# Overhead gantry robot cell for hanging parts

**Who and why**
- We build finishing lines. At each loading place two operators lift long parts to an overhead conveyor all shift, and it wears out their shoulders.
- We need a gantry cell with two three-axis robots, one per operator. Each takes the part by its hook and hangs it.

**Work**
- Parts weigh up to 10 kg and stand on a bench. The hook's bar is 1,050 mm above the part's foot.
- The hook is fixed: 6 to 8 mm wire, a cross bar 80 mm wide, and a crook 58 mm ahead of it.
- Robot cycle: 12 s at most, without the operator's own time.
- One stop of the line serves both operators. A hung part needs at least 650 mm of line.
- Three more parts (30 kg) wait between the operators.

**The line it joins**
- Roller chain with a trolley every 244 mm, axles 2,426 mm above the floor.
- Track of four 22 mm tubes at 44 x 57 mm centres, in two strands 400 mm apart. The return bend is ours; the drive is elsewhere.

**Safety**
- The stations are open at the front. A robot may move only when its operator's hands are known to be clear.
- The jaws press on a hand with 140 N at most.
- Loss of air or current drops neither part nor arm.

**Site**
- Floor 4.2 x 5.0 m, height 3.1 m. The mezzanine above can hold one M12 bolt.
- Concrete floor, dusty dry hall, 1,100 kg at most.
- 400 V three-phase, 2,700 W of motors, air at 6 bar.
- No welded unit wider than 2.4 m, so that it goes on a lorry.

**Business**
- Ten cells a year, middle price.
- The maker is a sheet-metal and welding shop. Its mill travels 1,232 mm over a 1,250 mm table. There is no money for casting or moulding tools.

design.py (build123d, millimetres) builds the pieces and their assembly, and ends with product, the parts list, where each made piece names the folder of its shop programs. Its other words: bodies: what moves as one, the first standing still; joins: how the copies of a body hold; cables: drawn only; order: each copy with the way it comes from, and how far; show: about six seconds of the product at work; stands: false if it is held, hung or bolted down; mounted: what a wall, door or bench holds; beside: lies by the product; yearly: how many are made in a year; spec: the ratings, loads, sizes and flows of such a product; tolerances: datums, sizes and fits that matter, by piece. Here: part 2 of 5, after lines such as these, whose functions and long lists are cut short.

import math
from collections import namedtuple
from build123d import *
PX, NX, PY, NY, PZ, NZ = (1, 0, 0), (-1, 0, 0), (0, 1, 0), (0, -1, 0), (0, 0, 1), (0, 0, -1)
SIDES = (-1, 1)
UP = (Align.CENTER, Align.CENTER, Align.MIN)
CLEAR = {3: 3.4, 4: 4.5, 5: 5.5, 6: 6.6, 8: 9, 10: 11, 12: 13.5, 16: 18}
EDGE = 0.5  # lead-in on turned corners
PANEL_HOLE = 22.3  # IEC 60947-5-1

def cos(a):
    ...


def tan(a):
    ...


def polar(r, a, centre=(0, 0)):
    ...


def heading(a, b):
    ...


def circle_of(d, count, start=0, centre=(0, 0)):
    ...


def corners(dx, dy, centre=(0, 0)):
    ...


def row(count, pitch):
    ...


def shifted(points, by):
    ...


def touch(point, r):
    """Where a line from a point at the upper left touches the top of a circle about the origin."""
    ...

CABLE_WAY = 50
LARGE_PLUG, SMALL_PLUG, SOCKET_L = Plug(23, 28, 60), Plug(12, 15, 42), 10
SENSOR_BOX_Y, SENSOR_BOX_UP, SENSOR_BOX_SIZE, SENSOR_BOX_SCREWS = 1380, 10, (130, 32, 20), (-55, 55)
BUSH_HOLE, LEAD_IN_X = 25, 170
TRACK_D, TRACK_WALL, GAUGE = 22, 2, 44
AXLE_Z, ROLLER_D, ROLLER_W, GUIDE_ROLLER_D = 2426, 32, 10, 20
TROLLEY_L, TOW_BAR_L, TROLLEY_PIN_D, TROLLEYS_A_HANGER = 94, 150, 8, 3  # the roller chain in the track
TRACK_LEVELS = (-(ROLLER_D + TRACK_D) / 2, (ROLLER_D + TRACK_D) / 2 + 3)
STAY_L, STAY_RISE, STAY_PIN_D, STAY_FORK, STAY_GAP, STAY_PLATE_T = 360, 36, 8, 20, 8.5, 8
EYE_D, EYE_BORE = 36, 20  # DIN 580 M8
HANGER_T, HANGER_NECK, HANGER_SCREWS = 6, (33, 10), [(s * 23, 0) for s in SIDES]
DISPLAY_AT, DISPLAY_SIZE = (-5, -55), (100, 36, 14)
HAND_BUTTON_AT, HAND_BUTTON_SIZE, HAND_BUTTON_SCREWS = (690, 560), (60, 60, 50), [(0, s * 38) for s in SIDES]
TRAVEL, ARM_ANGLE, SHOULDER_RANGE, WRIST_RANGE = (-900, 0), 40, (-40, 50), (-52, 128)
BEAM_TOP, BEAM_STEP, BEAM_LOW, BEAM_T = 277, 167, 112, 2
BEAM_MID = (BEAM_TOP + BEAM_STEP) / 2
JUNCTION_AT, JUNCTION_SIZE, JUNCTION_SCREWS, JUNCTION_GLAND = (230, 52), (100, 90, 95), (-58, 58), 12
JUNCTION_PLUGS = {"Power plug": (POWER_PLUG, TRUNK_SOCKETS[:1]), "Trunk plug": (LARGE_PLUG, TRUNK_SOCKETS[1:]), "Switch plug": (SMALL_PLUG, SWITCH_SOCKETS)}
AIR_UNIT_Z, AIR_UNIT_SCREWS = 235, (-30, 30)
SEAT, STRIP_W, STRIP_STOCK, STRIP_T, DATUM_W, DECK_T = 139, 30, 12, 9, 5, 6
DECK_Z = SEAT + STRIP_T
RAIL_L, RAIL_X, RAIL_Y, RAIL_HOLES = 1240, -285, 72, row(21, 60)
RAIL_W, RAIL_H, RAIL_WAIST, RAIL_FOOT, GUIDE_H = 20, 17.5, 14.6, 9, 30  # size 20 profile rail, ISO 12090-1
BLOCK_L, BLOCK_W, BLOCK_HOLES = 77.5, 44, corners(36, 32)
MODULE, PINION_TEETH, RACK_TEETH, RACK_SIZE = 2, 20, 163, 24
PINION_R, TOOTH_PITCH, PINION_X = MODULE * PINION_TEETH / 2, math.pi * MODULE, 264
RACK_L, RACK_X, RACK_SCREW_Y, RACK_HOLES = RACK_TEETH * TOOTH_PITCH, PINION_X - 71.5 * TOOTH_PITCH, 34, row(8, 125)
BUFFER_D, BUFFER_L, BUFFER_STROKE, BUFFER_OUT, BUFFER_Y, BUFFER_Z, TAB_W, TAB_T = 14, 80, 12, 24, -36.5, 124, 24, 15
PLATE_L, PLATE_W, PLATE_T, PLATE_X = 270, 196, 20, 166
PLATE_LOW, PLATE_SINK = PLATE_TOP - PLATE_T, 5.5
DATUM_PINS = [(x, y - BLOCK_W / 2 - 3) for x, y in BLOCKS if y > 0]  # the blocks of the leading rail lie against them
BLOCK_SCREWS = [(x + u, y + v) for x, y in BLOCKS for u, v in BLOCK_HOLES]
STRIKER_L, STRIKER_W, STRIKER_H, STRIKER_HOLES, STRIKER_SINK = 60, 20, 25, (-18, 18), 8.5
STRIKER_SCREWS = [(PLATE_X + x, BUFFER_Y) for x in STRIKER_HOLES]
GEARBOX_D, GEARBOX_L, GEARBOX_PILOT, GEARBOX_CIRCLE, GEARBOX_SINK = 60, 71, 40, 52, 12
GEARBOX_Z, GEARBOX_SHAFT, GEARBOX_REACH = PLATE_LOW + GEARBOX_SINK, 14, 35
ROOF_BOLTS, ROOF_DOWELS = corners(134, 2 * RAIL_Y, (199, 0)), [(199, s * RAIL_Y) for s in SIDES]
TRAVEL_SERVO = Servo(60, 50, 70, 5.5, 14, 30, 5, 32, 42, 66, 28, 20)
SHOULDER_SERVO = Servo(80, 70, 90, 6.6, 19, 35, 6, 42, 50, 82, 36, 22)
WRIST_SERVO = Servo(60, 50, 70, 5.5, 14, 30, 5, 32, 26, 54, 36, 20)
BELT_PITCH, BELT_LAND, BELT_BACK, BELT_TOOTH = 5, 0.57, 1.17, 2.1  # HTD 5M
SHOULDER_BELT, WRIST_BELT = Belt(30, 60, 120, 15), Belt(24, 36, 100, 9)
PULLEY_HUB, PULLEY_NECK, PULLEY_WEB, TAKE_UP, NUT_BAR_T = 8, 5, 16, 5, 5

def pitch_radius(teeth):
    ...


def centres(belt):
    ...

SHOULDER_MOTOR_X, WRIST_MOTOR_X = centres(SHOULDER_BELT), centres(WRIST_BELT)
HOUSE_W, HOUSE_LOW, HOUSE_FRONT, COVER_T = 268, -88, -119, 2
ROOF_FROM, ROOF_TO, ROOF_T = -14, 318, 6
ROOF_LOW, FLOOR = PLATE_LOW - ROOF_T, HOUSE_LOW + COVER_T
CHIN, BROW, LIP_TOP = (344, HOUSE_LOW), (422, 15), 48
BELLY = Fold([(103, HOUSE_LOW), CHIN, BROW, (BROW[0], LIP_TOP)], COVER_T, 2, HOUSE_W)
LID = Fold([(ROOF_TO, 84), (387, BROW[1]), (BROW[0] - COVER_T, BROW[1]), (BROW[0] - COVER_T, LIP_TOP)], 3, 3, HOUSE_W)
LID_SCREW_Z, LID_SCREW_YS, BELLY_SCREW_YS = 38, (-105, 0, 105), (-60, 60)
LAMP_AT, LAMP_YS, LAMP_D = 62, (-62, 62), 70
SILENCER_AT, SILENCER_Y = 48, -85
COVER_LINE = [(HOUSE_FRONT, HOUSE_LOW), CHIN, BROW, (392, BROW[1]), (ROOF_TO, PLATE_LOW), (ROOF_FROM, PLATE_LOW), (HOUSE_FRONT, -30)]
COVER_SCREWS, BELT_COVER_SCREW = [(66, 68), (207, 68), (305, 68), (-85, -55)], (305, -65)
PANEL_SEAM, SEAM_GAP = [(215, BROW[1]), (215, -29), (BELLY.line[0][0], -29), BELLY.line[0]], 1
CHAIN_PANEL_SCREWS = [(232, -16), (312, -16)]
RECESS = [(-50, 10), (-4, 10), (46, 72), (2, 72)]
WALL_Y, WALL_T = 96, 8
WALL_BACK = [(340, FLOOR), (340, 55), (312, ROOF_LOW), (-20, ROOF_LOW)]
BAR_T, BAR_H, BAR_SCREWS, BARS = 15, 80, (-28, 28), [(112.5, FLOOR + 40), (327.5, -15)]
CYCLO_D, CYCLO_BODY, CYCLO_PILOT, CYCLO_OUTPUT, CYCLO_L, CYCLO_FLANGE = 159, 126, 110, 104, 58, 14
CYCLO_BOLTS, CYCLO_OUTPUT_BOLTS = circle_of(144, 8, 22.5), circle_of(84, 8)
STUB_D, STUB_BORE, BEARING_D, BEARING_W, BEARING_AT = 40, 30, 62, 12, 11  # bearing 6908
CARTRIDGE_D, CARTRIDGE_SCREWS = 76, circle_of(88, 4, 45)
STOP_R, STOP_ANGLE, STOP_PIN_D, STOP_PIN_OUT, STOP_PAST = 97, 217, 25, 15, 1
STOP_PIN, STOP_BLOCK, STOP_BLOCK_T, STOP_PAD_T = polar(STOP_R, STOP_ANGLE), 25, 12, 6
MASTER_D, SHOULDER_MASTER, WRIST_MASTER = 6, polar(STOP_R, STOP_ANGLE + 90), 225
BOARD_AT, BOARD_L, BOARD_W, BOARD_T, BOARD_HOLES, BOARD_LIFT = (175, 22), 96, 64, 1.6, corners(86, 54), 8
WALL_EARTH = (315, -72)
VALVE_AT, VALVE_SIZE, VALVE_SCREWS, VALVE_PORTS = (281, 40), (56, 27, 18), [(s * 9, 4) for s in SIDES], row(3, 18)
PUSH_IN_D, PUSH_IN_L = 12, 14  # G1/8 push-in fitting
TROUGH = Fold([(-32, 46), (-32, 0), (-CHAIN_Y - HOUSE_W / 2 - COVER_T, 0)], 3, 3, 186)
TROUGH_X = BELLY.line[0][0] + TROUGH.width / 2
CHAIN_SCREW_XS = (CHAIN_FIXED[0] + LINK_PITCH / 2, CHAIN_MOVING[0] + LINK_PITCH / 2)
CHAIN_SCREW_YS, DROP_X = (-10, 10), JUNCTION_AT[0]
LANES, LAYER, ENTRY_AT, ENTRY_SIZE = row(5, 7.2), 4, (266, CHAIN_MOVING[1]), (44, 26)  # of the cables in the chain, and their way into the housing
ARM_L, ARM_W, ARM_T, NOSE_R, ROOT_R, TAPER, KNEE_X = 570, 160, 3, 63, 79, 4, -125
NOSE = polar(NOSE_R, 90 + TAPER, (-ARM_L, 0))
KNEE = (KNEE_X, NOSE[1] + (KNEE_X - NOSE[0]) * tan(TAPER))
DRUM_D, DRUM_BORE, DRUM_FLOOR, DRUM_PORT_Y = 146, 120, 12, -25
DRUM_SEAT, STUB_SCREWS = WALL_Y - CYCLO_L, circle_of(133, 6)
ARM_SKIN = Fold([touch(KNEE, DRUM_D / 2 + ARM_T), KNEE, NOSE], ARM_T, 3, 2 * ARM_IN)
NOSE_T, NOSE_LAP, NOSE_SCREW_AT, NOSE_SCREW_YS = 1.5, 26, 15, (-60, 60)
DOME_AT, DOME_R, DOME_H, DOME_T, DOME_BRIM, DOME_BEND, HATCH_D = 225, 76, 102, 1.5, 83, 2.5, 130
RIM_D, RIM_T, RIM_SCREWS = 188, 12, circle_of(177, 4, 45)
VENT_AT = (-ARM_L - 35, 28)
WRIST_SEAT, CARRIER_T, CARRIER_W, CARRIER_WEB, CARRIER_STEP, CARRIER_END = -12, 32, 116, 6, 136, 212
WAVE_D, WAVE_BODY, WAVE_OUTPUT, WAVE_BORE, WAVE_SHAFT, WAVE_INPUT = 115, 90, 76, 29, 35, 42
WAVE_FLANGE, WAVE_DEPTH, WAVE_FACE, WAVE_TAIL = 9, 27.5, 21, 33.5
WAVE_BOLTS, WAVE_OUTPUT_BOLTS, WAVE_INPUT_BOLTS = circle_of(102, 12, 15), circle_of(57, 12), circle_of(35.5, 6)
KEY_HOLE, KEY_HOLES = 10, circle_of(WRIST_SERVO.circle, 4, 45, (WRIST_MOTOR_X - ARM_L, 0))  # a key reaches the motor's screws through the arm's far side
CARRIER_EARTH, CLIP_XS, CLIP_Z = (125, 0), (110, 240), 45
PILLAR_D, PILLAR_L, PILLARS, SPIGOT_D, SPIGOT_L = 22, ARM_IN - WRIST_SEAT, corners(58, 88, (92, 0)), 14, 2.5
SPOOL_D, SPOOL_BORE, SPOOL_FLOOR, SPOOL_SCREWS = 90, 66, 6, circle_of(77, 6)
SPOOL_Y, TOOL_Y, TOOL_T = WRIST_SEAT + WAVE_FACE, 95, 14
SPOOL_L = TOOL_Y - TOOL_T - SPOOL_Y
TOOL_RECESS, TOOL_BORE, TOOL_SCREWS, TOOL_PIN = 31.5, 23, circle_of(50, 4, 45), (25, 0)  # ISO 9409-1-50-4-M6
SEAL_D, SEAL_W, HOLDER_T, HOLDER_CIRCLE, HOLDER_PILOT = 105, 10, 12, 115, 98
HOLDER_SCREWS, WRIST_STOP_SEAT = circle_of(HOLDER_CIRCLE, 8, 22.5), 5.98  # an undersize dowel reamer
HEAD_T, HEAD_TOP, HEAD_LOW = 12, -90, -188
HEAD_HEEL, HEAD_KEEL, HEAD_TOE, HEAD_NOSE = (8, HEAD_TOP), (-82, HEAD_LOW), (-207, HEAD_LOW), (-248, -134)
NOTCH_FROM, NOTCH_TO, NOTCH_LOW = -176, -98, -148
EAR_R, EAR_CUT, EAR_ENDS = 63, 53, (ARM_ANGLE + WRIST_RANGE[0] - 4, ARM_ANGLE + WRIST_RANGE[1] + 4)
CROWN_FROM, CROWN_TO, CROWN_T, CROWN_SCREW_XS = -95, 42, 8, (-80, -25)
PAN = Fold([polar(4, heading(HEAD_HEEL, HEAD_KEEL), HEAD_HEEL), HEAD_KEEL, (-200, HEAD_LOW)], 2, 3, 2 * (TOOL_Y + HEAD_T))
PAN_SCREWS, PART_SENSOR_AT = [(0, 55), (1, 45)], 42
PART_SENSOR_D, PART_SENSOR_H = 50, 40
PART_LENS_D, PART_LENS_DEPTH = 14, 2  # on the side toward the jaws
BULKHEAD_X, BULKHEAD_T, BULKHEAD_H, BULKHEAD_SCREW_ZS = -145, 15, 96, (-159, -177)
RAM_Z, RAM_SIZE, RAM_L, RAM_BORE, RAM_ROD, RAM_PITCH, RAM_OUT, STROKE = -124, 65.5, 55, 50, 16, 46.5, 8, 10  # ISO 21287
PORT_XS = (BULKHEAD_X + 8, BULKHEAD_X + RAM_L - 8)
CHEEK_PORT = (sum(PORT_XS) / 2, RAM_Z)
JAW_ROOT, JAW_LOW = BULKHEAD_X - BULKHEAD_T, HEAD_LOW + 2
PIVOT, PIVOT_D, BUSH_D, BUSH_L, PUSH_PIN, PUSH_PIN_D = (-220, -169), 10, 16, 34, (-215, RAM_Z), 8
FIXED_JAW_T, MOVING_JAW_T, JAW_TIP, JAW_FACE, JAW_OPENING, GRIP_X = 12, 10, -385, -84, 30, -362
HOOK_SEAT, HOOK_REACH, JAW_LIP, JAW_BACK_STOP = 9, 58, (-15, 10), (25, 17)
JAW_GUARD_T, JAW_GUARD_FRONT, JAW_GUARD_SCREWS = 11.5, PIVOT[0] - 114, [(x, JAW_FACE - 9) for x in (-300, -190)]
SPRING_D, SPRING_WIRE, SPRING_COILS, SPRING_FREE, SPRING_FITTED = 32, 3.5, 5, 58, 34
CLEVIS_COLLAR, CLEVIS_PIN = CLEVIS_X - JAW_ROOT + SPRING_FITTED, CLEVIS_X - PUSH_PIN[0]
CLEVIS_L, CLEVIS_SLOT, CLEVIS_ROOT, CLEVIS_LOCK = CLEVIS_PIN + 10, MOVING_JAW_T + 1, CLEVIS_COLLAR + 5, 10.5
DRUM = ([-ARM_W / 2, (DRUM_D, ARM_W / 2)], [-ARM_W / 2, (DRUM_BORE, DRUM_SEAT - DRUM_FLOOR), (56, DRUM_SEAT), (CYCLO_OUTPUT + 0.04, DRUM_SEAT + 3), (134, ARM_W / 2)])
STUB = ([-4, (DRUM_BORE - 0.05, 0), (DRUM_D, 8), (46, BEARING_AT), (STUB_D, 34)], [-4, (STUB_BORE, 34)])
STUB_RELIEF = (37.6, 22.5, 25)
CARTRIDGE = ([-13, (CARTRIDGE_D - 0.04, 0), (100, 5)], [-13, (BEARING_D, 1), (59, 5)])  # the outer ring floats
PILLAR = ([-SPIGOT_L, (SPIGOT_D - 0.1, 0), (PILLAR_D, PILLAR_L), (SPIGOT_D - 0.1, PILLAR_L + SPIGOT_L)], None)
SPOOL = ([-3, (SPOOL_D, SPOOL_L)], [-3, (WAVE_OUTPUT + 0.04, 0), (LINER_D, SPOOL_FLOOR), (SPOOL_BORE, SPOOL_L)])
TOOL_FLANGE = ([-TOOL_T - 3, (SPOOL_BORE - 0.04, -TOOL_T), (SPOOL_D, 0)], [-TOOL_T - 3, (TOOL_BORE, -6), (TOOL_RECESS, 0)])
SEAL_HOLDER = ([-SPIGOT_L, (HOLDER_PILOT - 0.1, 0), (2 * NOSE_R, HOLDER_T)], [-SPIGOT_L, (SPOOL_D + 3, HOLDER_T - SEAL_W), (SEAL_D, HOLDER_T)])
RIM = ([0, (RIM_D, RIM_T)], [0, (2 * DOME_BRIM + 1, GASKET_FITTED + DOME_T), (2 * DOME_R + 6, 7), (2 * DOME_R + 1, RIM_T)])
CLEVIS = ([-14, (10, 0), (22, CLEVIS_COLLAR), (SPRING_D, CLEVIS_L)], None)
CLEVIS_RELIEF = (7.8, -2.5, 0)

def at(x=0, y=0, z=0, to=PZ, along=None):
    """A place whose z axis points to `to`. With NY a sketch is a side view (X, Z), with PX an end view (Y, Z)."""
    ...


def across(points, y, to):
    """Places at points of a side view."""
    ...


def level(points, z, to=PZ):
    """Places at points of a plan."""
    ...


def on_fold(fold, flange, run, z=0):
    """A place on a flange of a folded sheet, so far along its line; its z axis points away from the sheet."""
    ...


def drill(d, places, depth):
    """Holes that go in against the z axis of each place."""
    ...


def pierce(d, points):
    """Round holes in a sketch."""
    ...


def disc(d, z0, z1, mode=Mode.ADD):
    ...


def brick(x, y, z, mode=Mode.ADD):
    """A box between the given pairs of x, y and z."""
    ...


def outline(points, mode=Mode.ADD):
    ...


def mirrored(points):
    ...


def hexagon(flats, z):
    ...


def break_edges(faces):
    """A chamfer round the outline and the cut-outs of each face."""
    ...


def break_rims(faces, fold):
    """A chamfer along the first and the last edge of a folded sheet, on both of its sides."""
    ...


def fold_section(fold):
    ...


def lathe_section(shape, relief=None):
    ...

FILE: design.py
def make_strip(length, thread, holes, datum):
    """The seat of a rail or the rack at z = 0, with a datum shoulder. All three are milled and tapped in one set-up on the welded beam."""
    with BuildPart() as strip:
        along = (-length / 2, length / 2)
        brick(along, (datum + DATUM_W - STRIP_W, datum + DATUM_W), (-STRIP_T, STRIP_STOCK - STRIP_T))
        brick(along, (-STRIP_W, datum), (0, STRIP_STOCK), Mode.SUBTRACT)
        drill(thread, level([(x, 0) for x in holes], 0), STRIP_T)
    return strip.part


def make_buffer_tab():
    with BuildPart() as tab:
        with BuildSketch():
            outline(mirrored([(TAB_W / 2, -TAB_W / 2), (TAB_W / 2, DECK_Z - BUFFER_Z)]))
            pierce(BUFFER_D, [(0, 0)])
        extrude(amount=TAB_T)
    return tab.part


def make_chain_trough():
    with BuildPart() as trough:
        extrude(fold_section(TROUGH), TROUGH.width / 2, both=True)
        drill(CLEAR[4], across([(y, x - TROUGH_X) for x in CHAIN_SCREW_XS for y in CHAIN_SCREW_YS], 0, NY), TROUGH.t)
    return trough.part


def make_trough_end():
    rim, heel, toe = TROUGH.line
    with BuildPart() as end:
        with BuildSketch() as blank:
            outline([rim, heel, toe, (toe[0], rim[1])])
            fillet(blank.vertices().sort_by_distance((*heel, 0))[0], TROUGH.radius + TROUGH.t)
        extrude(amount=COVER_T)
    return end.part


# ================================================================ carriage and shoulder housing
def make_carriage_plate():
    with BuildPart() as plate:
        with BuildSketch():
            with Locations((PLATE_X, 0)):
                RectangleRounded(PLATE_L, PLATE_W, 6)
            pierce(GEARBOX_PILOT, [(PINION_X, 0)])
            pierce(CLEAR[5], BLOCK_SCREWS + circle_of(GEARBOX_CIRCLE, 4, 45, (PINION_X, 0)))
            pierce(CLEAR[8], STRIKER_SCREWS)
            pierce(6, DATUM_PINS)
            pierce(10, ROOF_BOLTS)
            pierce(8, ROOF_DOWELS)
        extrude(amount=PLATE_T)
        drill(GEARBOX_D + 2, level([(PINION_X, 0)], 0, NZ), GEARBOX_SINK)
        drill(10, level(BLOCK_SCREWS, 0, NZ), PLATE_SINK)
        drill(15, level(STRIKER_SCREWS, 0, NZ), STRIKER_SINK)
    return plate.part


def make_striker():
    with BuildPart() as striker:
        with BuildSketch():
            Rectangle(STRIKER_L, STRIKER_W)
            pierce(8, [(x, 0) for x in STRIKER_HOLES])
        extrude(amount=STRIKER_H)
    return striker.part


def make_roof():
    with BuildPart() as roof:
        with BuildSketch():
            with Locations(((ROOF_FROM + ROOF_TO) / 2, 0)):
                Rectangle(ROOF_TO - ROOF_FROM, HOUSE_W)
            with Locations((PINION_X, -6)):  # the travel drive hangs through here
                RectangleRounded(68, 82, 6, mode=Mode.SUBTRACT)
            pierce(CLEAR[10], ROOF_BOLTS)
            pierce(8, ROOF_DOWELS)
        extrude(amount=ROOF_T)
        break_edges(roof.faces().filter_by(Axis.Z))
    return roof.part


def motor_slots(servo, x):
    """Slots in a sketch, in which a motor slides to tension its belt."""
    with Locations((x, 0)):
        SlotCenterToCenter(TAKE_UP, servo.spigot + 0.4, mode=Mode.SUBTRACT)
    with Locations(*circle_of(servo.circle, 4, 45, (x, 0))):
        SlotCenterToCenter(TAKE_UP, servo.hole, mode=Mode.SUBTRACT)


def make_drive_wall():
    with BuildPart() as wall:
        with BuildSketch():
            outline([(HOUSE_FRONT, FLOOR), *WALL_BACK, (-26, PLATE_LOW), (-62, PLATE_LOW), (-100, 30), (HOUSE_FRONT, -20)])
            pierce(CYCLO_PILOT, [(0, 0)])
            pierce(CLEAR[8], CYCLO_BOLTS)
            pierce(MASTER_D, [SHOULDER_MASTER])
            pierce(5, [*COVER_SCREWS, BELT_COVER_SCREW])
            motor_slots(SHOULDER_SERVO, SHOULDER_MOTOR_X)
        extrude(amount=WALL_T)
        break_edges(wall.faces().filter_by(Axis.Z))
    return wall.part


def make_block(length, w, h):
    with BuildPart() as block:
        with BuildSketch():
            Rectangle(length, w)
        extrude(amount=h)
    return block.part


WALL_SCREWS = [(x, z + dz) for x, z in BARS for dz in BAR_SCREWS]
FITTING_SCREWS = shifted(VALVE_SCREWS, VALVE_AT)


def make_bearing_wall():
    with BuildPart() as wall:
        with BuildSketch():
            outline([(HOUSE_FRONT, FLOOR), *((x, min(z, ROOF_LOW - 1)) for x, z in WALL_BACK), (HOUSE_FRONT, -32)])
            pierce(CARTRIDGE_D, [(0, 0)])
            pierce(CLEAR[8], WALL_SCREWS)
            pierce(8, BARS)
            pierce(5, COVER_SCREWS + CHAIN_PANEL_SCREWS + CARTRIDGE_SCREWS)
            pierce(4, [*FITTING_SCREWS, WALL_EARTH])
            pierce(3, shifted(BOARD_HOLES, BOARD_AT))
            with Locations(ENTRY_AT):  # motor leads
                RectangleRounded(*ENTRY_SIZE, 6, mode=Mode.SUBTRACT)
        extrude(amount=WALL_T)
        break_edges(wall.faces().filter_by(Axis.Z))
    return wall.part


def make_cross_bar():
    with BuildPart() as bar:
        with BuildSketch():
            Rectangle(BAR_T, BAR_H)
        extrude(amount=WALL_Y, both=True)
        drill(8, level([(0, z) for z in BAR_SCREWS], WALL_Y), 20)
        drill(8, level([(0, 0)], WALL_Y), 14)
        drill(5, across([(0, y) for y in BELLY_SCREW_YS], -BAR_H / 2, NY), 12)
    return bar.part


def make_bearing_housing():
    with BuildPart() as housing:
        revolve(lathe_section(CARTRIDGE), Axis.Z)
        drill(CLEAR[5], level(CARTRIDGE_SCREWS, 5), 5)
    return housing.part


LAMP_PLACES = [on_fold(BELLY, 1, LAMP_AT, -y) for y in LAMP_YS]
SILENCER_PLACE = on_fold(LID, 0, SILENCER_AT, -SILENCER_Y)


def make_housing_lid():
    with BuildPart() as lid:
        extrude(fold_section(LID), LID.width / 2, both=True)
        drill(CLEAR[5], [on_fold(LID, 2, LID_SCREW_Z - BROW[1], y) for y in LID_SCREW_YS], LID.t)
        drill(PANEL_HOLE, [SILENCER_PLACE], LID.t)
    return lid.part


BELLY_SCREWS = [on_fold(BELLY, 0, BARS[0][0] - BELLY.line[0][0], y) for y in BELLY_SCREW_YS]
LIP_SCREWS = [on_fold(BELLY, 2, LID_SCREW_Z - BROW[1], y) for y in LID_SCREW_YS]


def make_belly_cover():
    with BuildPart() as cover:
        extrude(fold_section(BELLY), BELLY.width / 2, both=True)
        break_rims(cover.faces(), BELLY)
        drill(6.5, BELLY_SCREWS + LIP_SCREWS, COVER_T)
        drill(PANEL_HOLE, LAMP_PLACES, COVER_T)
    return cover.part


def make_side_cover(chain_side):
    """On the chain side it ends at the panel that carries the chain, and comes off without the cables."""
    seam = shifted(PANEL_SEAM, (-SEAM_GAP, SEAM_GAP))
    line = [COVER_LINE[0], (seam[-1][0], HOUSE_LOW), *seam[-2::-1], *shifted(COVER_LINE[3:4], (-SEAM_GAP, SEAM_GAP)), *COVER_LINE[4:]]
    with BuildPart() as cover:
        with BuildSketch() as blank:
            outline(line if chain_side else COVER_LINE)
            if chain_side:
                outline(RECESS, Mode.SUBTRACT)
            fillet(blank.vertices(), 3)
            pierce(CLEAR[5], COVER_SCREWS if chain_side else [*COVER_SCREWS, BELT_COVER_SCREW])
        extrude(amount=COVER_T)
        break_edges(cover.faces().filter_by(Axis.Z))
    return cover.part


def make_recess_back():
    with BuildPart() as back:
        with BuildSketch():
            outline(RECESS)
            offset(amount=6)
        extrude(amount=COVER_T)
    return back.part


def make_chain_panel():
    with BuildPart() as panel:
        with BuildSketch() as blank:
            outline([CHIN, BROW, *PANEL_SEAM])
            fillet(blank.vertices(), 3)
            pierce(CLEAR[5], CHAIN_PANEL_SCREWS)
            with Locations(ENTRY_AT):
                RectangleRounded(*ENTRY_SIZE, 6, mode=Mode.SUBTRACT)
        extrude(amount=COVER_T)
        break_edges(panel.faces().filter_by(Axis.Z))
    return panel.part


def make_board():
    with BuildPart() as board:
        with BuildSketch():
            Rectangle(BOARD_L, BOARD_W)
            pierce(3.2, BOARD_HOLES)
        extrude(amount=BOARD_T)
    return board.part


# ================================================================ arm
SKIN_RUN = math.dist(KNEE, NOSE)
DOME_PLACE = on_fold(ARM_SKIN, 1, SKIN_RUN - DOME_AT)
NOSE_SCREWS = [on_fold(ARM_SKIN, 1, SKIN_RUN - NOSE_SCREW_AT, y) for y in NOSE_SCREW_YS]
TURN_OVER = Rot(180, 0, 0)


def make_arm_side(drive_side):
    root = touch(KNEE, ROOT_R)
    with BuildPart() as side:
        with BuildSketch():
            with BuildLine():
                Polyline(NOSE, KNEE, root)
                mirror(about=Plane.XZ)
                ThreePointArc(root, (ROOT_R, 0), (root[0], -root[1]))
                ThreePointArc(NOSE, (-ARM_L - NOSE_R, 0), (NOSE[0], -NOSE[1]))
            make_face()
            pierce(DRUM_D + 0.4, [(0, 0)])
            pierce(STOP_PIN_D + 0.4, [STOP_PIN])
            if drive_side:
                pierce(HOLDER_PILOT, [(-ARM_L, 0)])
                pierce(3, shifted(HOLDER_SCREWS, (-ARM_L, 0)))
                pierce(SPIGOT_D, shifted(PILLARS, (-ARM_L, 0)))
                pierce(KEY_HOLE, KEY_HOLES)
            else:
                pierce(12, [VENT_AT])
        extrude(amount=ARM_T, dir=PZ)
        break_edges(side.faces().filter_by(Axis.Z))
    return side.part


def make_arm_skin(hatch):
    with BuildPart() as skin:
        extrude(fold_section(ARM_SKIN), ARM_SKIN.width / 2, both=True)
        drill(3, NOSE_SCREWS, ARM_T)
        if hatch:
            drill(HATCH_D, [DOME_PLACE], ARM_T)
            drill(3, [DOME_PLACE * Pos(x, y) for x, y in RIM_SCREWS], ARM_T)
    return skin.part


def make_stop_peg():
    with BuildPart() as peg:
        disc(STOP_PIN_D, 0, ARM_W + STOP_PIN_OUT)
        drill(MASTER_D, [at(z=ARM_W + STOP_PIN_OUT)], 14)
    return peg.part


def make_nose_cover():
    with BuildPart() as cover:
        with BuildSketch():
            with BuildLine():
                ends = []
                for r in (NOSE_R, NOSE_R + NOSE_T):
                    start = polar(r, 90 + TAPER)
                    ThreePointArc(start, (-r, 0), (start[0], -start[1]))
                    ends += [start, polar(NOSE_LAP, TAPER, start)]
                for s in SIDES:
                    Polyline([(x, s * y) for x, y in (ends[0], ends[1], ends[3], ends[2])])
            make_face()
        extrude(amount=ARM_W / 2, both=True)
        drill(4, [turn * Pos(ARM_L, 0) * place * Pos(0, 0, NOSE_T) for place in NOSE_SCREWS for turn in (Pos(), TURN_OVER)], NOSE_T)
    return cover.part


def make_drum():
    with BuildPart() as drum:
        revolve(lathe_section(DRUM), Axis.Z)
        drill(CLEAR[8], level(CYCLO_OUTPUT_BOLTS, DRUM_SEAT), DRUM_FLOOR)
        drill(6, level(STUB_SCREWS, -ARM_W / 2, NZ), 16)
        drill(BUSH_HOLE, [at(-DRUM_D / 2, 0, DRUM_PORT_Y, NX)], 20)
    return drum.part


def make_stub_shaft():
    with BuildPart() as stub:
        revolve(lathe_section(STUB, STUB_RELIEF), Axis.Z)
        drill(CLEAR[6], level(STUB_SCREWS, 8), 8)
    return stub.part


def make_dome():
    """Spun, with a brim at z = 0."""
    neck, inner = DOME_H - DOME_R, DOME_R - DOME_T
    with BuildPart() as dome:
        with BuildSketch(Plane.XZ):
            with BuildLine():
                FilletPolyline((DOME_BRIM, DOME_T), (DOME_R, DOME_T), (DOME_R, neck), radius=DOME_BEND)
                FilletPolyline((DOME_BRIM, 0), (inner, 0), (inner, neck), radius=DOME_BEND + DOME_T)
                CenterArc((0, neck), DOME_R, 0, 90)
                CenterArc((0, neck), inner, 0, 90)
                Line((0, DOME_H), (0, DOME_H - DOME_T))
                Line((DOME_BRIM, 0), (DOME_BRIM, DOME_T))
            make_face()
        revolve(axis=Axis.Z)
    return dome.part


def make_dome_rim():
    with BuildPart() as rim:
        revolve(lathe_section(RIM), Axis.Z)
        drill(CLEAR[3], level(RIM_SCREWS, RIM_T), RIM_T)
    return rim.part


def make_wrist_carrier():
    """The reducer seats on z = 0; the belt runs beyond the other face."""
    half = CARRIER_W / 2
    with BuildPart() as carrier:
        with BuildSketch() as blank:
            Circle(half)
            Rectangle(CARRIER_END, CARRIER_W, align=(Align.MIN, Align.CENTER))
            fillet(blank.vertices().group_by(Axis.X)[-1], 12)
            pierce(WAVE_BODY, [(0, 0)])
            pierce(CLEAR[8], PILLARS)
            motor_slots(WRIST_SERVO, WRIST_MOTOR_X)
        extrude(amount=CARRIER_T)
        brick((CARRIER_STEP, CARRIER_END), (-half, half), (0, CARRIER_T - CARRIER_WEB), Mode.SUBTRACT)
        drill(4, level([*WAVE_BOLTS, CARRIER_EARTH], 0, NZ), 12)
        drill(SPIGOT_D, level(PILLARS, 0, NZ), SPIGOT_L + EDGE)
    return carrier.part


def make_nut_bar():
    span = WRIST_SERVO.circle * cos(45)
    with BuildPart() as bar:
        with BuildSketch():
            SlotCenterToCenter(span, 11)
            pierce(5, [(x, 0) for x in row(2, span)])
        extrude(amount=NUT_BAR_T)
    return bar.part


def make_pillar():
    with BuildPart() as pillar:
        revolve(lathe_section(PILLAR), Axis.Z)
        drill(8, [at(z=PILLAR_L + SPIGOT_L), at(z=-SPIGOT_L, to=NZ)], 21)
    return pillar.part


def make_spool():
    with BuildPart() as spool:
        revolve(lathe_section(SPOOL), Axis.Z)
        drill(CLEAR[4], level(WAVE_OUTPUT_BOLTS, 0, NZ), SPOOL_FLOOR)
        drill(5, level(SPOOL_SCREWS, SPOOL_L), 16)
    return spool.part


def make_tool_flange():
    with BuildPart() as flange:
        revolve(lathe_section(TOOL_FLANGE), Axis.Z)
        drill(CLEAR[5], level(SPOOL_SCREWS, 0), TOOL_T)
        drill(9.5, level(SPOOL_SCREWS, 0), 5.5)
        drill(6, level([*TOOL_SCREWS, TOOL_PIN], 0), TOOL_T + 3)
    return flange.part


def make_seal_holder():
    with BuildPart() as holder:
        revolve(lathe_section(SEAL_HOLDER), Axis.Z)
        drill(CLEAR[3], level(HOLDER_SCREWS, HOLDER_T), HOLDER_T)
        drill(WRIST_STOP_SEAT, level([(HOLDER_CIRCLE / 2, 0)], HOLDER_T), HOLDER_T)
        drill(MASTER_D, level([polar(HOLDER_CIRCLE / 2, -WRIST_MASTER)], HOLDER_T), HOLDER_T)
    return holder.part


# ================================================================ head and gripper
PAN_PLACES = [on_fold(PAN, flange, run) * TURN_OVER for flange, run in PAN_SCREWS]
BULKHEAD_SCREWS = [(BULKHEAD_X - BULKHEAD_T / 2, z) for z in BULKHEAD_SCREW_ZS]
CHEEK_SCREWS = [*BULKHEAD_SCREWS, (BULKHEAD_X - BULKHEAD_T / 2, HEAD_TOP - 12)]
CROWN_SCREWS = [(x, HEAD_TOP + CROWN_T / 2) for x in CROWN_SCREW_XS]

HEAD_PROW = [HEAD_HEEL, HEAD_KEEL, HEAD_TOE, HEAD_NOSE, (-218, HEAD_NOSE[1]), (-207, HEAD_TOP)]


def make_head_side():
    with BuildPart() as side:
        with BuildSketch() as blank:
            outline([*HEAD_PROW, (NOTCH_FROM, HEAD_TOP), (NOTCH_FROM, NOTCH_LOW), (NOTCH_TO, NOTCH_LOW), (NOTCH_TO, HEAD_TOP)])
            fillet(blank.vertices(), 4)
            pierce(CLEAR[6], BULKHEAD_SCREWS)
        extrude(amount=HEAD_T)
        drill(4, [Pos(0, 0, HEAD_T / 2) * place for place in PAN_PLACES] + across([(x, HEAD_T / 2) for x in CROWN_SCREW_XS], HEAD_TOP, PY), 12)
    return side.part


def make_head_cheek():
    """The rim of its ear is cut back to an open arc slot for the wrist's stop pin."""
    first, last = EAR_ENDS
    with BuildPart() as cheek:
        with BuildSketch() as blank:
            with BuildLine():
                CenterArc((0, 0), EAR_CUT, first, last - first)
                Polyline(polar(EAR_CUT, first), polar(EAR_R, first), polar(60, heading(HEAD_KEEL, HEAD_HEEL), HEAD_HEEL), *HEAD_PROW[1:], (-165, HEAD_TOP), polar(EAR_R, last), polar(EAR_CUT, last))
            make_face()
            fillet(blank.vertices().filter_by_position(Axis.Y, HEAD_LOW, -30), 4)
            pierce(TOOL_RECESS, [(0, 0)])
            pierce(6, [TOOL_PIN])
            pierce(MASTER_D, [polar(HOLDER_CIRCLE / 2, WRIST_MASTER + ARM_ANGLE)])
            pierce(CLEAR[6], TOOL_SCREWS + CHEEK_SCREWS)
            pierce(CLEAR[4], CROWN_SCREWS)
            pierce(BUSH_HOLE, [CHEEK_PORT])  # air tube and sensor leads
        extrude(amount=HEAD_T, dir=PZ)
        break_edges(cheek.faces().filter_by(Axis.Z))
        drill(4, [Pos(0, 0, HEAD_T / 2) * place for place in PAN_PLACES], 12)
    return cheek.part


def make_head_crown():
    with BuildPart() as crown:
        brick((CROWN_FROM, CROWN_TO), (-TOOL_Y - HEAD_T, TOOL_Y), (0, CROWN_T))
        fillet(crown.edges().filter_by(Axis.Z), 3)
        drill(CLEAR[4], level([(x, -TOOL_Y - HEAD_T / 2) for x in CROWN_SCREW_XS], CROWN_T), CROWN_T)
        drill(4, across([(x, CROWN_T / 2) for x in CROWN_SCREW_XS], TOOL_Y, PY), 12)
    return crown.part


PAN_SCREW_PLACES = [Pos(0, 0, s * (TOOL_Y + HEAD_T / 2)) * place * Pos(0, 0, PAN.t) for place in PAN_PLACES for s in SIDES]
PART_SENSOR = on_fold(PAN, 1, PART_SENSOR_AT) * TURN_OVER * Pos(0, 0, PAN.t)


def make_head_pan():
    with BuildPart() as pan:
        extrude(fold_section(PAN), PAN.width / 2, both=True)
        drill(5, PAN_SCREW_PLACES, PAN.t)
        drill(PANEL_HOLE, [PART_SENSOR], PAN.t)
    return pan.part


def make_bulkhead():
    with BuildPart() as bulkhead:
        with BuildSketch():
            with Locations((0, HEAD_TOP - RAM_Z - BULKHEAD_H / 2)):
                Rectangle(2 * TOOL_Y, BULKHEAD_H)
            pierce(24, [(0, 0)])
            pierce(CLEAR[6], corners(RAM_PITCH, RAM_PITCH))
        extrude(amount=BULKHEAD_T)
        for s, screws in zip(SIDES, (BULKHEAD_SCREWS, CHEEK_SCREWS)):
            drill(6, [at(s * TOOL_Y, z - RAM_Z, BULKHEAD_T / 2, (s, 0, 0)) for _, z in screws], 18)
    return bulkhead.part


def make_fixed_jaw():
    """A wide vee, with a lip in front and a stop behind, leads the hook into a round seat whose walls keep it."""
    low, half = JAW_LOW, HOOK_SEAT / 2
    vee = shifted([JAW_LIP, (-half, 0.5), (half, 0.5), JAW_BACK_STOP, (JAW_BACK_STOP[0] + 22, 0)], (GRIP_X, JAW_FACE))
    with BuildPart() as jaw:
        with BuildSketch() as blank:
            outline([(JAW_ROOT, JAW_FACE), (JAW_ROOT, -160), (-205, low), (-232, low), (-262, -106), (JAW_TIP, JAW_FACE - 9), (JAW_TIP, vee[0][1] - 4), *vee])
            fillet(blank.vertices().filter_by(lambda corner: abs(corner.X - GRIP_X) > HOOK_SEAT), 2)
            pierce(HOOK_SEAT, [(GRIP_X, vee[1][1])])
            pierce(PIVOT_D, [PIVOT])
            pierce(36, [PUSH_PIN])  # way in for the clevis pin
            pierce(CLEAR[5], JAW_GUARD_SCREWS)
        extrude(amount=FIXED_JAW_T)
        drill(6, [at(JAW_ROOT, RAM_Z + s * RAM_PITCH / 2, FIXED_JAW_T / 2, PX) for s in SIDES], 15)
        drill(5, [at(PIVOT[0], low, FIXED_JAW_T / 2, NY)], PIVOT[1] - low)
    return jaw.part


def make_jaw_guard():
    """It fills the gap beside the moving jaw, so that no finger gets under that jaw behind the hook."""
    top, low, back = JAW_FACE + JAW_OPENING + 6, JAW_FACE - 16, JAW_ROOT - 4
    with BuildPart() as guard:
        with BuildSketch() as blank:
            outline([(JAW_GUARD_FRONT, low), (back, low), (back, JAW_FACE), (-240, JAW_FACE), (-256, top), (JAW_GUARD_FRONT, top)])
            fillet(blank.vertices(), 2)
            pierce(5, JAW_GUARD_SCREWS)
        extrude(amount=JAW_GUARD_T)
    return guard.part


def make_moving_jaw():
    face, back, front = JAW_FACE + JAW_OPENING, PIVOT[0] + 16, PIVOT[0] - 16
    with BuildPart() as jaw:
        with BuildSketch() as blank:
            outline([(back, PIVOT[1]), (back, -100), (-240, -52), (-262, face + 10), (-375, face + 8), (-375, face), (-320, face), (-268, face - 6), (front, -105), (front, PIVOT[1])])
            fillet(blank.vertices().filter_by_position(Axis.Y, -110, 0), 3)
            with Locations(PIVOT):
                Circle((back - front) / 2)
            pierce(BUSH_D, [PIVOT])
            with Locations(PUSH_PIN):
                SlotCenterToCenter(2, PUSH_PIN_D + 0.3, rotation=90, mode=Mode.SUBTRACT)
        extrude(amount=MOVING_JAW_T)
    return jaw.part


def make_clevis():
    with BuildPart() as clevis:
        revolve(lathe_section(CLEVIS, CLEVIS_RELIEF), Axis.Z)
        brick((-CLEVIS_SLOT / 2, CLEVIS_SLOT / 2), (-SPRING_D, SPRING_D), (CLEVIS_ROOT, CLEVIS_L), Mode.SUBTRACT)
        drill(PUSH_PIN_D, [at(SPRING_D / 2, 0, CLEVIS_PIN, PX)], SPRING_D)
        drill(4, [at(CLEVIS_LOCK, 0, CLEVIS_L)], CLEVIS_L - CLEVIS_PIN)
    return clevis.part


def make_ring(outside, bore, length):
    with BuildPart() as ring:
        with BuildSketch():
            Circle(outside / 2)
            pierce(bore, [(0, 0)])
        extrude(amount=length)
    return ring.part


# ================================================================ bought parts
CAP_HEADS = {3: (5.5, 2.5), 4: (7, 3), 5: (8.5, 4), 6: (10, 5), 8: (13, 6), 10: (16, 8), 12: (18, 10)}  # head, key
BUTTON_HEADS = {3: (5.7, 2), 4: (7.6, 2.5), 5: (9.5, 3), 6: (10.5, 4)}


def make_screw(standard, d, length):
    with BuildPart() as screw:
        disc(d, -length, 0)
        if standard == "ISO4762":
            disc(CAP_HEADS[d][0], 0, d)
            extrude(hexagon(CAP_HEADS[d][1], d), -0.55 * d, mode=Mode.SUBTRACT)
        elif standard == "ISO7380":
            head, key = BUTTON_HEADS[d]
            disc(head, 0, 0.55 * d)
            fillet(screw.edges().sort_by(Axis.Z)[-1], 0.45 * d)
            extrude(hexagon(key, 0.55 * d), -0.35 * d, mode=Mode.SUBTRACT)
        else:
            extrude(hexagon(d / 2, 0), -0.45 * d, mode=Mode.SUBTRACT)
    return screw.part


def make_dowel(d, length):
    with BuildPart() as dowel:
        disc(d, 0, length)
        chamfer(dowel.edges().filter_by(GeomType.CIRCLE), EDGE)
    return dowel.part


def make_nut(d, flats, height):
    with BuildPart() as nut:
        extrude(hexagon(flats, 0), height)
        Hole(d / 2)
    return nut.part


def make_anchor(plate):
    """Foundation bolt DIN 529, with washer and nut, over a plate of that thickness; what lies in the concrete is left out"""
    with BuildPart() as anchor:
        disc(16, -plate, 22)
        disc(30, 0, 3)
        extrude(hexagon(24, 3), 13)
    return anchor.part


def make_lock_nut():
    """KM8, DIN 981."""
    with BuildPart() as nut:
        disc(50, 0, 2)
        disc(58, 2, 9)
        Hole(STUB_D / 2)
        with PolarLocations(29, 4):
            Box(5, 6, 20, mode=Mode.SUBTRACT)
    return nut.part


def make_bearing_ring(outer):
    """The inner ring is drawn with its balls, as one bead"""
    pitch, ball = (BEARING_D + STUB_D) / 2, 6.7
    with BuildPart() as ring:
        disc(BEARING_D if outer else pitch, 0, BEARING_W)
        Hole((pitch + 0.1 if outer else STUB_D) / 2)
        with Locations((0, 0, BEARING_W / 2)):
            Torus(pitch / 2, ball / 2 + 0.05 * outer, mode=Mode.SUBTRACT if outer else Mode.ADD)
    return ring.part


def make_standoff(d, flats, length, stud):
    with BuildPart() as standoff:
        extrude(hexagon(flats, 0), length)
        disc(d, -stud, 0)
        drill(d, [at(z=length)], 2 * d)
    return standoff.part


def make_shock_absorber():
    """The striker meets its button at z = 0. Rod and body are drawn as one"""
    with BuildPart() as absorber:
        disc(10, 0, 4)
        disc(5, 0, BUFFER_L)
        disc(BUFFER_D, BUFFER_STROKE + 4, BUFFER_L)
    return absorber.part


def rail_section(play):
    half, waist = RAIL_W / 2 + play, RAIL_WAIST / 2 + play
    with BuildSketch(Plane.YZ) as section:
        outline(mirrored([(half, 0), (half, 5), (waist, 7.5), (waist, 10.5), (half, 13), (half, RAIL_H + play)]))
    return section.sketch


def make_profile_rail():
    with BuildPart() as rail:
        extrude(rail_section(0), RAIL_L / 2, both=True)
        places = level([(x, 0) for x in RAIL_HOLES], RAIL_H)
        drill(6, places, RAIL_H)
        drill(9.5, places, RAIL_H - RAIL_FOOT)
    return rail.part


def make_guide_block():
    with BuildPart() as block:
        brick((-25, 25), (-BLOCK_W / 2, BLOCK_W / 2), (4.6, GUIDE_H))
        brick((-BLOCK_L / 2, BLOCK_L / 2), (1 - BLOCK_W / 2, BLOCK_W / 2 - 1), (4.6, GUIDE_H - 1))  # end caps with wipers
        extrude(rail_section(0.05), BLOCK_L, both=True, mode=Mode.SUBTRACT)
        drill(5, level(BLOCK_HOLES, GUIDE_H), 8)
    return block.part


def make_rack():
    """Its pitch line lies on the x axis, and its teeth point to -y."""
    half = TOOTH_PITCH / 4 - 0.04
    flank = [(half + depth * tan(20), depth) for depth in (1.25 * MODULE, -MODULE)]
    tooth = [(-u, v) for u, v in flank] + flank[::-1]
    with BuildPart() as rack:
        with BuildSketch():
            teeth = [(x + u, v) for x in row(RACK_TEETH, TOOTH_PITCH) for u, v in tooth]
            outline([*teeth, *mirrored([(RACK_L / 2, 1.25 * MODULE), (RACK_L / 2, RACK_SIZE - MODULE)])])
        extrude(amount=RACK_SIZE)
        places = level([(x, RACK_SCREW_Y - PINION_R) for x in RACK_HOLES], 0, NZ)
        drill(7, places, RACK_SIZE)
        drill(11, places, 7)
    return rack.part


def key_on(shaft, key, z0, z1, mode=Mode.ADD):
    """A DIN 6885 key toward +x, or its keyway."""
    brick((0, shaft / 2 + 0.4 * key + 0.3 * (mode == Mode.SUBTRACT)), (-key / 2, key / 2), (z0, z1), mode)


def make_pinion():
    base = PINION_R * cos(20)

    def half_tooth(r):
        pressure = math.acos(min(base / r, 1))
        return math.degrees((TOOTH_PITCH / 4 - 0.04) / PINION_R + tan(20) - math.radians(20) - math.tan(pressure) + pressure)

    radii = [PINION_R - 1.25 * MODULE, *(base + k * (PINION_R + MODULE - base) / 4 for k in range(5))]
    tooth = [(r, -half_tooth(r)) for r in radii] + [(r, half_tooth(r)) for r in radii[::-1]]
    with BuildPart() as pinion:
        with BuildSketch(Plane.XY.offset(GEARBOX_REACH)):
            outline([polar(r, a + k * 360 / PINION_TEETH) for k in range(PINION_TEETH) for r, a in tooth])
        extrude(amount=-19)
        disc(30, 5, GEARBOX_REACH)
        disc(GEARBOX_SHAFT, 0, GEARBOX_REACH, Mode.SUBTRACT)
        key_on(GEARBOX_SHAFT, 5, 0, GEARBOX_REACH, Mode.SUBTRACT)
    return pinion.part


def make_gearbox():
    with BuildPart() as case:
        with BuildSketch(Plane.XY.offset(-GEARBOX_L)):
            RectangleRounded(TRAVEL_SERVO.flange, TRAVEL_SERVO.flange, 4)
        extrude(amount=24)
        disc(GEARBOX_D - 0.1, -GEARBOX_L, 0)
        disc(GEARBOX_PILOT - 0.02, 0, 3)
        disc(TRAVEL_SERVO.spigot + 0.04, -GEARBOX_L, 4 - GEARBOX_L, Mode.SUBTRACT)
        disc(24, -GEARBOX_L, -12, Mode.SUBTRACT)
        disc(41, 8 - GEARBOX_L, -12, Mode.SUBTRACT)
        disc(17.1, -12, 3, Mode.SUBTRACT)
        drill(5, level(circle_of(GEARBOX_CIRCLE, 4, 45), 0), 9)
        drill(5, level(circle_of(TRAVEL_SERVO.circle, 4, 45), -GEARBOX_L, NZ), 12)
    return case.part


def make_gearbox_output():
    with BuildPart() as shaft:
        disc(40, -35, -12.2)  # planet carrier
        disc(17, -13, 5)
        disc(GEARBOX_SHAFT, 0, GEARBOX_REACH - 0.5)
        key_on(GEARBOX_SHAFT, 5, 8, GEARBOX_REACH - 3)
        drill(5, [at(z=GEARBOX_REACH)], 14)
    return shaft.part


def make_gearbox_input():
    with BuildPart() as hub:
        disc(40.9, 8.1, GEARBOX_L - 35.2)
        disc(TRAVEL_SERVO.shaft, 0, TRAVEL_SERVO.reach + 1, Mode.SUBTRACT)
        key_on(TRAVEL_SERVO.shaft, TRAVEL_SERVO.key, 0, TRAVEL_SERVO.reach + 1, Mode.SUBTRACT)
    return hub.part


PLUG_H = 12


def servo_plugs(servo):
    """How far behind the flange the power plug and the encoder plug sit; both stand out toward +x."""
    return servo.case - 12, servo.case + servo.brake + servo.encoder / 2


def servo_section(servo, z):
    """The frame, with its corners relieved for the flange screws."""
    with BuildSketch(Plane.XY.offset(z)) as section:
        Rectangle(servo.flange, servo.flange)
        with Locations(*corners(servo.flange, servo.flange)):
            RectangleRounded(0.37 * servo.flange, 0.37 * servo.flange, 5, mode=Mode.SUBTRACT)
    return section.sketch


def servo_plug(servo, behind):
    brick((servo.flange / 2 - 1, servo.flange / 2 + PLUG_H), (-9, 9), (-behind - 8, 8 - behind))


def make_servo_stator(servo):
    with BuildPart() as stator:
        with BuildSketch():
            RectangleRounded(servo.flange, servo.flange, 4)
            pierce(servo.hole, circle_of(servo.circle, 4, 45))
        extrude(amount=-8)
        extrude(servo_section(servo, 0), -servo.case)
        disc(servo.spigot, 0, 3)
        servo_plug(servo, servo_plugs(servo)[0])
        disc(servo.rotor + 1, -13 - servo.stack, -11.8, Mode.SUBTRACT)
        disc(servo.shaft + 0.1, -servo.case, 3, Mode.SUBTRACT)
    return stator.part


def make_servo_rotor(servo):
    with BuildPart() as rotor:
        disc(servo.shaft, -servo.case - servo.brake - 8, servo.reach)
        disc(servo.rotor, -12.8 - servo.stack, -12)
        key_on(servo.shaft, servo.key, 8, servo.reach - 2)
    return rotor.part


def make_servo_brake(servo):
    with BuildPart() as brake:
        extrude(servo_section(servo, -servo.case), -servo.brake)
        disc(servo.shaft + 1, -servo.case - servo.brake, 0, Mode.SUBTRACT)
    return brake.part


def make_servo_encoder(servo):
    front = -servo.case - servo.brake
    with BuildPart() as encoder:
        extrude(servo_section(servo, front), -servo.encoder)
        servo_plug(servo, servo_plugs(servo)[1])
        disc(36, front - servo.encoder + 4, front, Mode.SUBTRACT)
    return encoder.part


def pulley_rim(teeth, width, z, flanged=False):
    """Teeth from z up. Only a motor's pulley has flanges, so that the slack belt slides sideways onto the other."""
    r = pitch_radius(teeth) - BELT_LAND
    with BuildSketch(Plane.XY.offset(z)) as section:
        Circle(r)
        with PolarLocations(r, teeth):
            SlotOverall(2 * BELT_TOOTH, 3.1, mode=Mode.SUBTRACT)
    extrude(section.sketch, width + 4)
    if flanged:
        for low in (z, z + width + 3):
            disc(round(2 * r + 5), low, low + 1)


def hub_of(servo):
    return servo.shaft + 14


def make_keyed_pulley(teeth, width, servo, flanged=True):
    length = PULLEY_HUB + width + 4
    with BuildPart() as pulley:
        pulley_rim(teeth, width, PULLEY_HUB, flanged)
        disc(hub_of(servo), 0, PULLEY_HUB)
        disc(servo.shaft, 0, length, Mode.SUBTRACT)
        key_on(servo.shaft, servo.key, 0, length, Mode.SUBTRACT)
        drill(5, [at(0, hub_of(servo) / 2, PULLEY_HUB / 2, PY)], 10)
    return pulley.part


def make_hollow_pulley():
    length = PULLEY_NECK + WRIST_BELT.width + 4
    with BuildPart() as pulley:
        pulley_rim(WRIST_BELT.large, WRIST_BELT.width, PULLEY_NECK)
        disc(WAVE_INPUT + 8, -3, PULLEY_NECK)
        disc(WAVE_INPUT + 1, PULLEY_WEB, length, Mode.SUBTRACT)
        disc(WAVE_INPUT + 0.03, -3, 0, Mode.SUBTRACT)
        disc(WAVE_BORE, 0, length, Mode.SUBTRACT)
        drill(CLEAR[3], level(WAVE_INPUT_BOLTS, length), length)
    return pulley.part


def make_belt(belt):
    """The large pulley is at the origin. Teeth left out"""
    large, small, span = pitch_radius(belt.large), pitch_radius(belt.small), centres(belt)
    leave = 90 - math.degrees(math.asin((large - small) / span))
    with BuildPart() as band:
        for out, mode in ((BELT_BACK, Mode.ADD), (-BELT_LAND, Mode.SUBTRACT)):
            with BuildSketch():
                with BuildLine():
                    a = CenterArc((0, 0), large + out, leave, 360 - 2 * leave)
                    b = CenterArc((span, 0), small + out, -leave, 2 * leave)
                    Line(a @ 1, b @ 0)
                    Line(b @ 1, a @ 0)
                make_face()
            extrude(amount=belt.width / 2, both=True, mode=mode)
    return band.part


def make_cyclo_case():
    """Its flange seats on z = 0; the output looks down."""
    with BuildPart() as case:
        disc(CYCLO_D, -CYCLO_FLANGE, 0)
        disc(CYCLO_BODY, 4 - CYCLO_L, 0)
        disc(CYCLO_PILOT - 0.03, 0, 7)
        chamfer(case.edges().filter_by(GeomType.CIRCLE).sort_by(Axis.Z)[-1], EDGE)
        disc(CYCLO_OUTPUT + 0.1, -CYCLO_L, -20, Mode.SUBTRACT)
        disc(SHOULDER_SERVO.shaft + 0.1, -20, 7, Mode.SUBTRACT)
        drill(8, level(CYCLO_BOLTS, 0), CYCLO_FLANGE)
    return case.part


def make_cyclo_output():
    with BuildPart() as output:
        disc(CYCLO_OUTPUT, -CYCLO_L, -20.1)
        chamfer(output.edges().filter_by(GeomType.CIRCLE), EDGE)
        disc(SHOULDER_SERVO.shaft + 0.5, -42, -20, Mode.SUBTRACT)
        drill(8, level(CYCLO_OUTPUT_BOLTS, -CYCLO_L, NZ), 16)
    return output.part


def make_cyclo_input():
    with BuildPart() as shaft:
        disc(SHOULDER_SERVO.shaft, -41.8, SHOULDER_SERVO.reach)
        key_on(SHOULDER_SERVO.shaft, SHOULDER_SERVO.key, 9, SHOULDER_SERVO.reach - 2)
    return shaft.part


def make_wave_case():
    with BuildPart() as case:
        disc(WAVE_BODY - 0.03, -WAVE_DEPTH, WAVE_FACE - 4)
        chamfer(case.edges().filter_by(GeomType.CIRCLE), 0.8)
        disc(WAVE_D, 0, WAVE_FLANGE)
        drill(CLEAR[4], level(WAVE_BOLTS, WAVE_FLANGE), WAVE_FLANGE)
        disc(WAVE_OUTPUT + 0.1, 2, WAVE_FACE, Mode.SUBTRACT)
        Hole(WAVE_SHAFT / 2 + 0.05)
    return case.part


def make_wave_output():
    with BuildPart() as output:
        disc(WAVE_OUTPUT, 2.1, WAVE_FACE)
        chamfer(output.edges().filter_by(GeomType.CIRCLE), EDGE)
        drill(4, level(WAVE_OUTPUT_BOLTS, WAVE_FACE), 8)
        Hole(WAVE_SHAFT / 2 + 0.45)
    return output.part


def make_wave_input():
    with BuildPart() as shaft:
        disc(WAVE_SHAFT, -WAVE_TAIL, WAVE_FACE - 1)
        disc(WAVE_INPUT, -WAVE_TAIL, -WAVE_DEPTH - 0.2)
        drill(3, level(WAVE_INPUT_BOLTS, -WAVE_TAIL, NZ), 5)
        Hole(WAVE_BORE / 2)
    return shaft.part


def make_cylinder_body():
    """The rod leaves at z = 0 toward +z; the ports face +x, the front one with a push-in fitting and the rear one with a vent filter."""
    with BuildPart() as body:
        with BuildSketch():
            RectangleRounded(RAM_SIZE, RAM_SIZE, 6)
            pierce(6.8, corners(RAM_PITCH, RAM_PITCH))
        extrude(amount=-RAM_L)
        for x, height in zip(PORT_XS, (PUSH_IN_L, 6)):
            with Locations(at(RAM_SIZE / 2, 0, BULKHEAD_X - x, PX)):
                Cylinder(PUSH_IN_D / 2, height, align=UP)
        brick((RAM_SIZE / 2, RAM_SIZE / 2 + 5), (10, 16), (-40, -15))  # jaw sensor
        disc(RAM_BORE, -40, -28 + STROKE, Mode.SUBTRACT)
        disc(RAM_ROD + 0.1, -30, 0, Mode.SUBTRACT)
    return body.part


def make_cylinder_rod():
    with BuildPart() as rod:
        disc(RAM_BORE - 0.1, -40, -28)
        disc(RAM_ROD, -30, RAM_OUT)
        drill(10, [at(z=RAM_OUT)], 17)
    return rod.part


def make_valve():
    """Its three fittings, to the cylinder, from the supply and to the silencer, point to -y."""
    length, w, h = VALVE_SIZE
    with BuildPart() as valve:
        Box(length, w, h, align=UP)
        brick((length / 2, length / 2 + 26), (-11, 11), (1, h + 9))  # coil and plug
        with Locations(*(at(x, -w / 2, h / 2, NY) for x in VALVE_PORTS)):
            Cylinder(PUSH_IN_D / 2, PUSH_IN_L, align=UP)
        drill(CLEAR[4], level(VALVE_SCREWS, h), h)
    return valve.part


def junction_sockets(points):
    return [at(-JUNCTION_SIZE[0] / 2, y, z, NX) for y, z in points]


def make_junction_box():
    """The cables of the chain leave it through one gland, toward -y."""
    length, w, h = JUNCTION_SIZE
    with BuildPart() as box:
        Box(length, w, h, align=UP)
        fillet(box.edges().filter_by(Axis.Z), 6)
        Box(length + 30, 16, 3, align=UP)
        drill(CLEAR[4], level([(x, 0) for x in JUNCTION_SCREWS], 3), 3)
        with Locations(at(0, -w / 2, BEAM_MID - DECK_Z - DECK_T, NY)):
            Cylinder(23, JUNCTION_GLAND, align=UP)
        for plug, points in JUNCTION_PLUGS.values():
            with Locations(*junction_sockets(points)):
                Cylinder(plug.thread / 2, SOCKET_L, align=UP)
    return box.part


def make_plug(plug):
    """Its coupling nut starts 2 off the wall that carries the socket. Pins and key left out"""
    with BuildPart() as body:
        disc(plug.d, 2, plug.length / 3)
        disc(plug.d - 2, 2, plug.length)
        chamfer(body.edges().sort_by(Axis.Z)[-1], plug.d / 6)
        disc(plug.thread, 0, SOCKET_L, Mode.SUBTRACT)
    return body.part


def make_air_unit():
    """Shut-off valve, filter-regulator and lubricator; its back lies on z = 0, and y is up."""
    with BuildPart() as unit:
        brick((-42, 42), (-20, 20), (0, 40))
        fillet(unit.edges().filter_by(Axis.Y), 5)
        with Locations(at(-21, 20, 20, PY), at(21, 20, 20, PY)):
            Cylinder(13, 22, align=UP)
        with Locations(at(-42, 0, 20, NX)):  # knob of the shut-off valve
            Cylinder(9, 22, align=UP)
        places = level([(x, 0) for x in AIR_UNIT_SCREWS], 40)
        drill(CLEAR[4], places, 40)
        drill(9, places, 32)
    return unit.part


def make_air_bowl():
    with BuildPart() as bowl:
        disc(34, 0, 78)
        fillet(bowl.edges().sort_by(Axis.Z)[-1], 12)
        disc(9, 78, 90)
    return bowl.part


def make_panel_unit(d, height, rounding):
    """A lamp, button, socket or silencer on an M22 neck."""
    with BuildPart() as unit:
        disc(d, 0, height)
        fillet(unit.edges().sort_by(Axis.Z)[-1], rounding)
        disc(22, -24, 0)
    return unit.part


def make_part_sensor():
    """It looks along +x at the hook's shank under the jaws, and is aimed before its nut is tightened."""
    with BuildPart() as sensor:
        disc(PART_SENSOR_D, 0, PART_SENSOR_H)
        fillet(sensor.edges().sort_by(Axis.Z)[-1], 8)
        disc(22, -24, 0)
        drill(PART_LENS_D, [at(PART_SENSOR_D / 2, 0, PART_SENSOR_H / 2, PX)], PART_LENS_DEPTH)
    return sensor.part


def make_stop_button():
    with BuildPart() as button:
        disc(40, 18, 32)
        fillet(button.edges().sort_by(Axis.Z)[-1], 8)
        disc(29, 0, 18)
        disc(22, -24, 0)
    return button.part


def make_display():
    with BuildPart() as display:
        Box(*DISPLAY_SIZE, align=UP)
        fillet(display.edges().group_by(Axis.Z)[-1], 3)
        disc(22, -24, 0)
    return display.part


def make_hand_button():
    """A shrouded button in a box of its own; it faces +x."""
    length, w, h = HAND_BUTTON_SIZE
    with BuildPart() as station:
        Box(length, w, h, align=UP)
        fillet(station.edges().filter_by(Axis.Z), 5)
        Box(20, w + 30, 3, align=UP)
        drill(CLEAR[4], level(HAND_BUTTON_SCREWS, 3), 3)
        with Locations(at(length / 2, 0, h / 2, PX)):
            Cylinder(18, 14, align=UP)
        drill(30, [at(length / 2 + 14, 0, h / 2, PX)], 4)
    return station.part


def make_sensor_box():
    """The sensors plug into its back, and the lead to the cabinet into its +x end."""
    length, w, h = SENSOR_BOX_SIZE
    with BuildPart() as box:
        Box(length, w, h, align=UP)
        fillet(box.edges().filter_by(Axis.Z), 6)
        with Locations(at(length / 2, 0, h / 2, PX)):
            Cylinder(SMALL_PLUG.d / 2, SMALL_PLUG.length, align=UP)
        drill(CLEAR[4], level([(x, 0) for x in SENSOR_BOX_SCREWS], h), h)
    return box.part


def make_trolley():
    """x runs along the track and y is up. Two rollers carry it, and a roller at each end of each pin leads it round the bends."""
    neck, top = HANGER_NECK[0] + 0.5, HANGER_NECK[1] + 0.5
    half, side, low = TROLLEY_L / 2, 9, -12
    with BuildPart() as trolley:
        brick((-half - side, half + side), (low, top + 4), (-side, side))
        disc(12, -GAUGE / 2, GAUGE / 2)
        brick((-neck, neck), (low, top), (-HANGER_T / 2, HANGER_T / 2 + 0.5), Mode.SUBTRACT)  # slot for a hanger
        for s in SIDES:
            brick((s * 14, s * neck), (low, top), (0, side), Mode.SUBTRACT)
            brick((s * (half - 11), s * (half + side)), (-5, 5), (-side, side), Mode.SUBTRACT)  # fork for a tow bar
            with Locations((0, 0, s * GAUGE / 2)):
                Cylinder(ROLLER_D / 2, ROLLER_W)
            with Locations(at(s * half, TRACK_LEVELS[0], 0, PY)):
                Cylinder(TROLLEY_PIN_D / 2, TRACK_LEVELS[1] - TRACK_LEVELS[0], align=UP)
            with Locations(*(at(s * half, y, 0, PY) for y in TRACK_LEVELS)):
                Cylinder(GUIDE_ROLLER_D / 2, ROLLER_W)
        drill(6, level(HANGER_SCREWS, 0), side)
    return trolley.part


def make_tow_bar():
    with BuildPart() as bar:
        with BuildSketch(Plane.XZ):
            SlotCenterToCenter(TOW_BAR_L, 18)
            pierce(TROLLEY_PIN_D + 0.1, [(x, 0) for x in row(2, TOW_BAR_L)])
        extrude(amount=5, both=True)
    return bar.part


def make_eye_bolt():
    with BuildPart() as eye:
        disc(8, -13, 0)
        disc(EYE_BORE, 0, 6)
        with Locations(at(0, 0, EYE_D / 2, PY)):
            Torus((EYE_D + EYE_BORE) / 4, (EYE_D - EYE_BORE) / 4)
    return eye.part


def make_turnbuckle():
    """Its fork pins lie along y, at z = 0 and at its length; rods and body are drawn as one"""
    with BuildPart() as stay:
        disc(10, 30, STAY_L - 30)
        for z, length, w, t, window in ((12, 44, 20, STAY_FORK, 0), (STAY_L / 2, 170, 30, 14, 130), (STAY_L - 12, 44, 20, STAY_FORK, 0)):
            with BuildSketch(Plane.XZ):
                with Locations((0, z)):
                    SlotOverall(length, w, rotation=90)
                    if window:
                        SlotOverall(window, w - 12, rotation=90, mode=Mode.SUBTRACT)
            extrude(amount=t / 2, both=True)
        with Locations((0, 0, 0), (0, 0, STAY_L)):
            Box(STAY_FORK, STAY_GAP, 44, mode=Mode.SUBTRACT)
        pins = across([(0, 0), (0, STAY_L)], -STAY_FORK / 2, NY)
        drill(STAY_PIN_D, pins, STAY_FORK)
        drill(STAY_PIN_D + 0.4, pins, STAY_FORK / 2)
    return stay.part


def make_vent():
    with BuildPart() as vent:
        disc(24, 0, 28)
        fillet(vent.edges().sort_by(Axis.Z)[-1], 5)
        disc(12, -6, 0)
    return vent.part


def make_grommet():
    with BuildPart() as grommet:
        for z in (-2, BEAM_T):
            disc(CABLE_WAY + 6, z, z + 2)
        disc(CABLE_WAY, 0, BEAM_T)
        Hole(CABLE_WAY / 2 - 4)
    return grommet.part
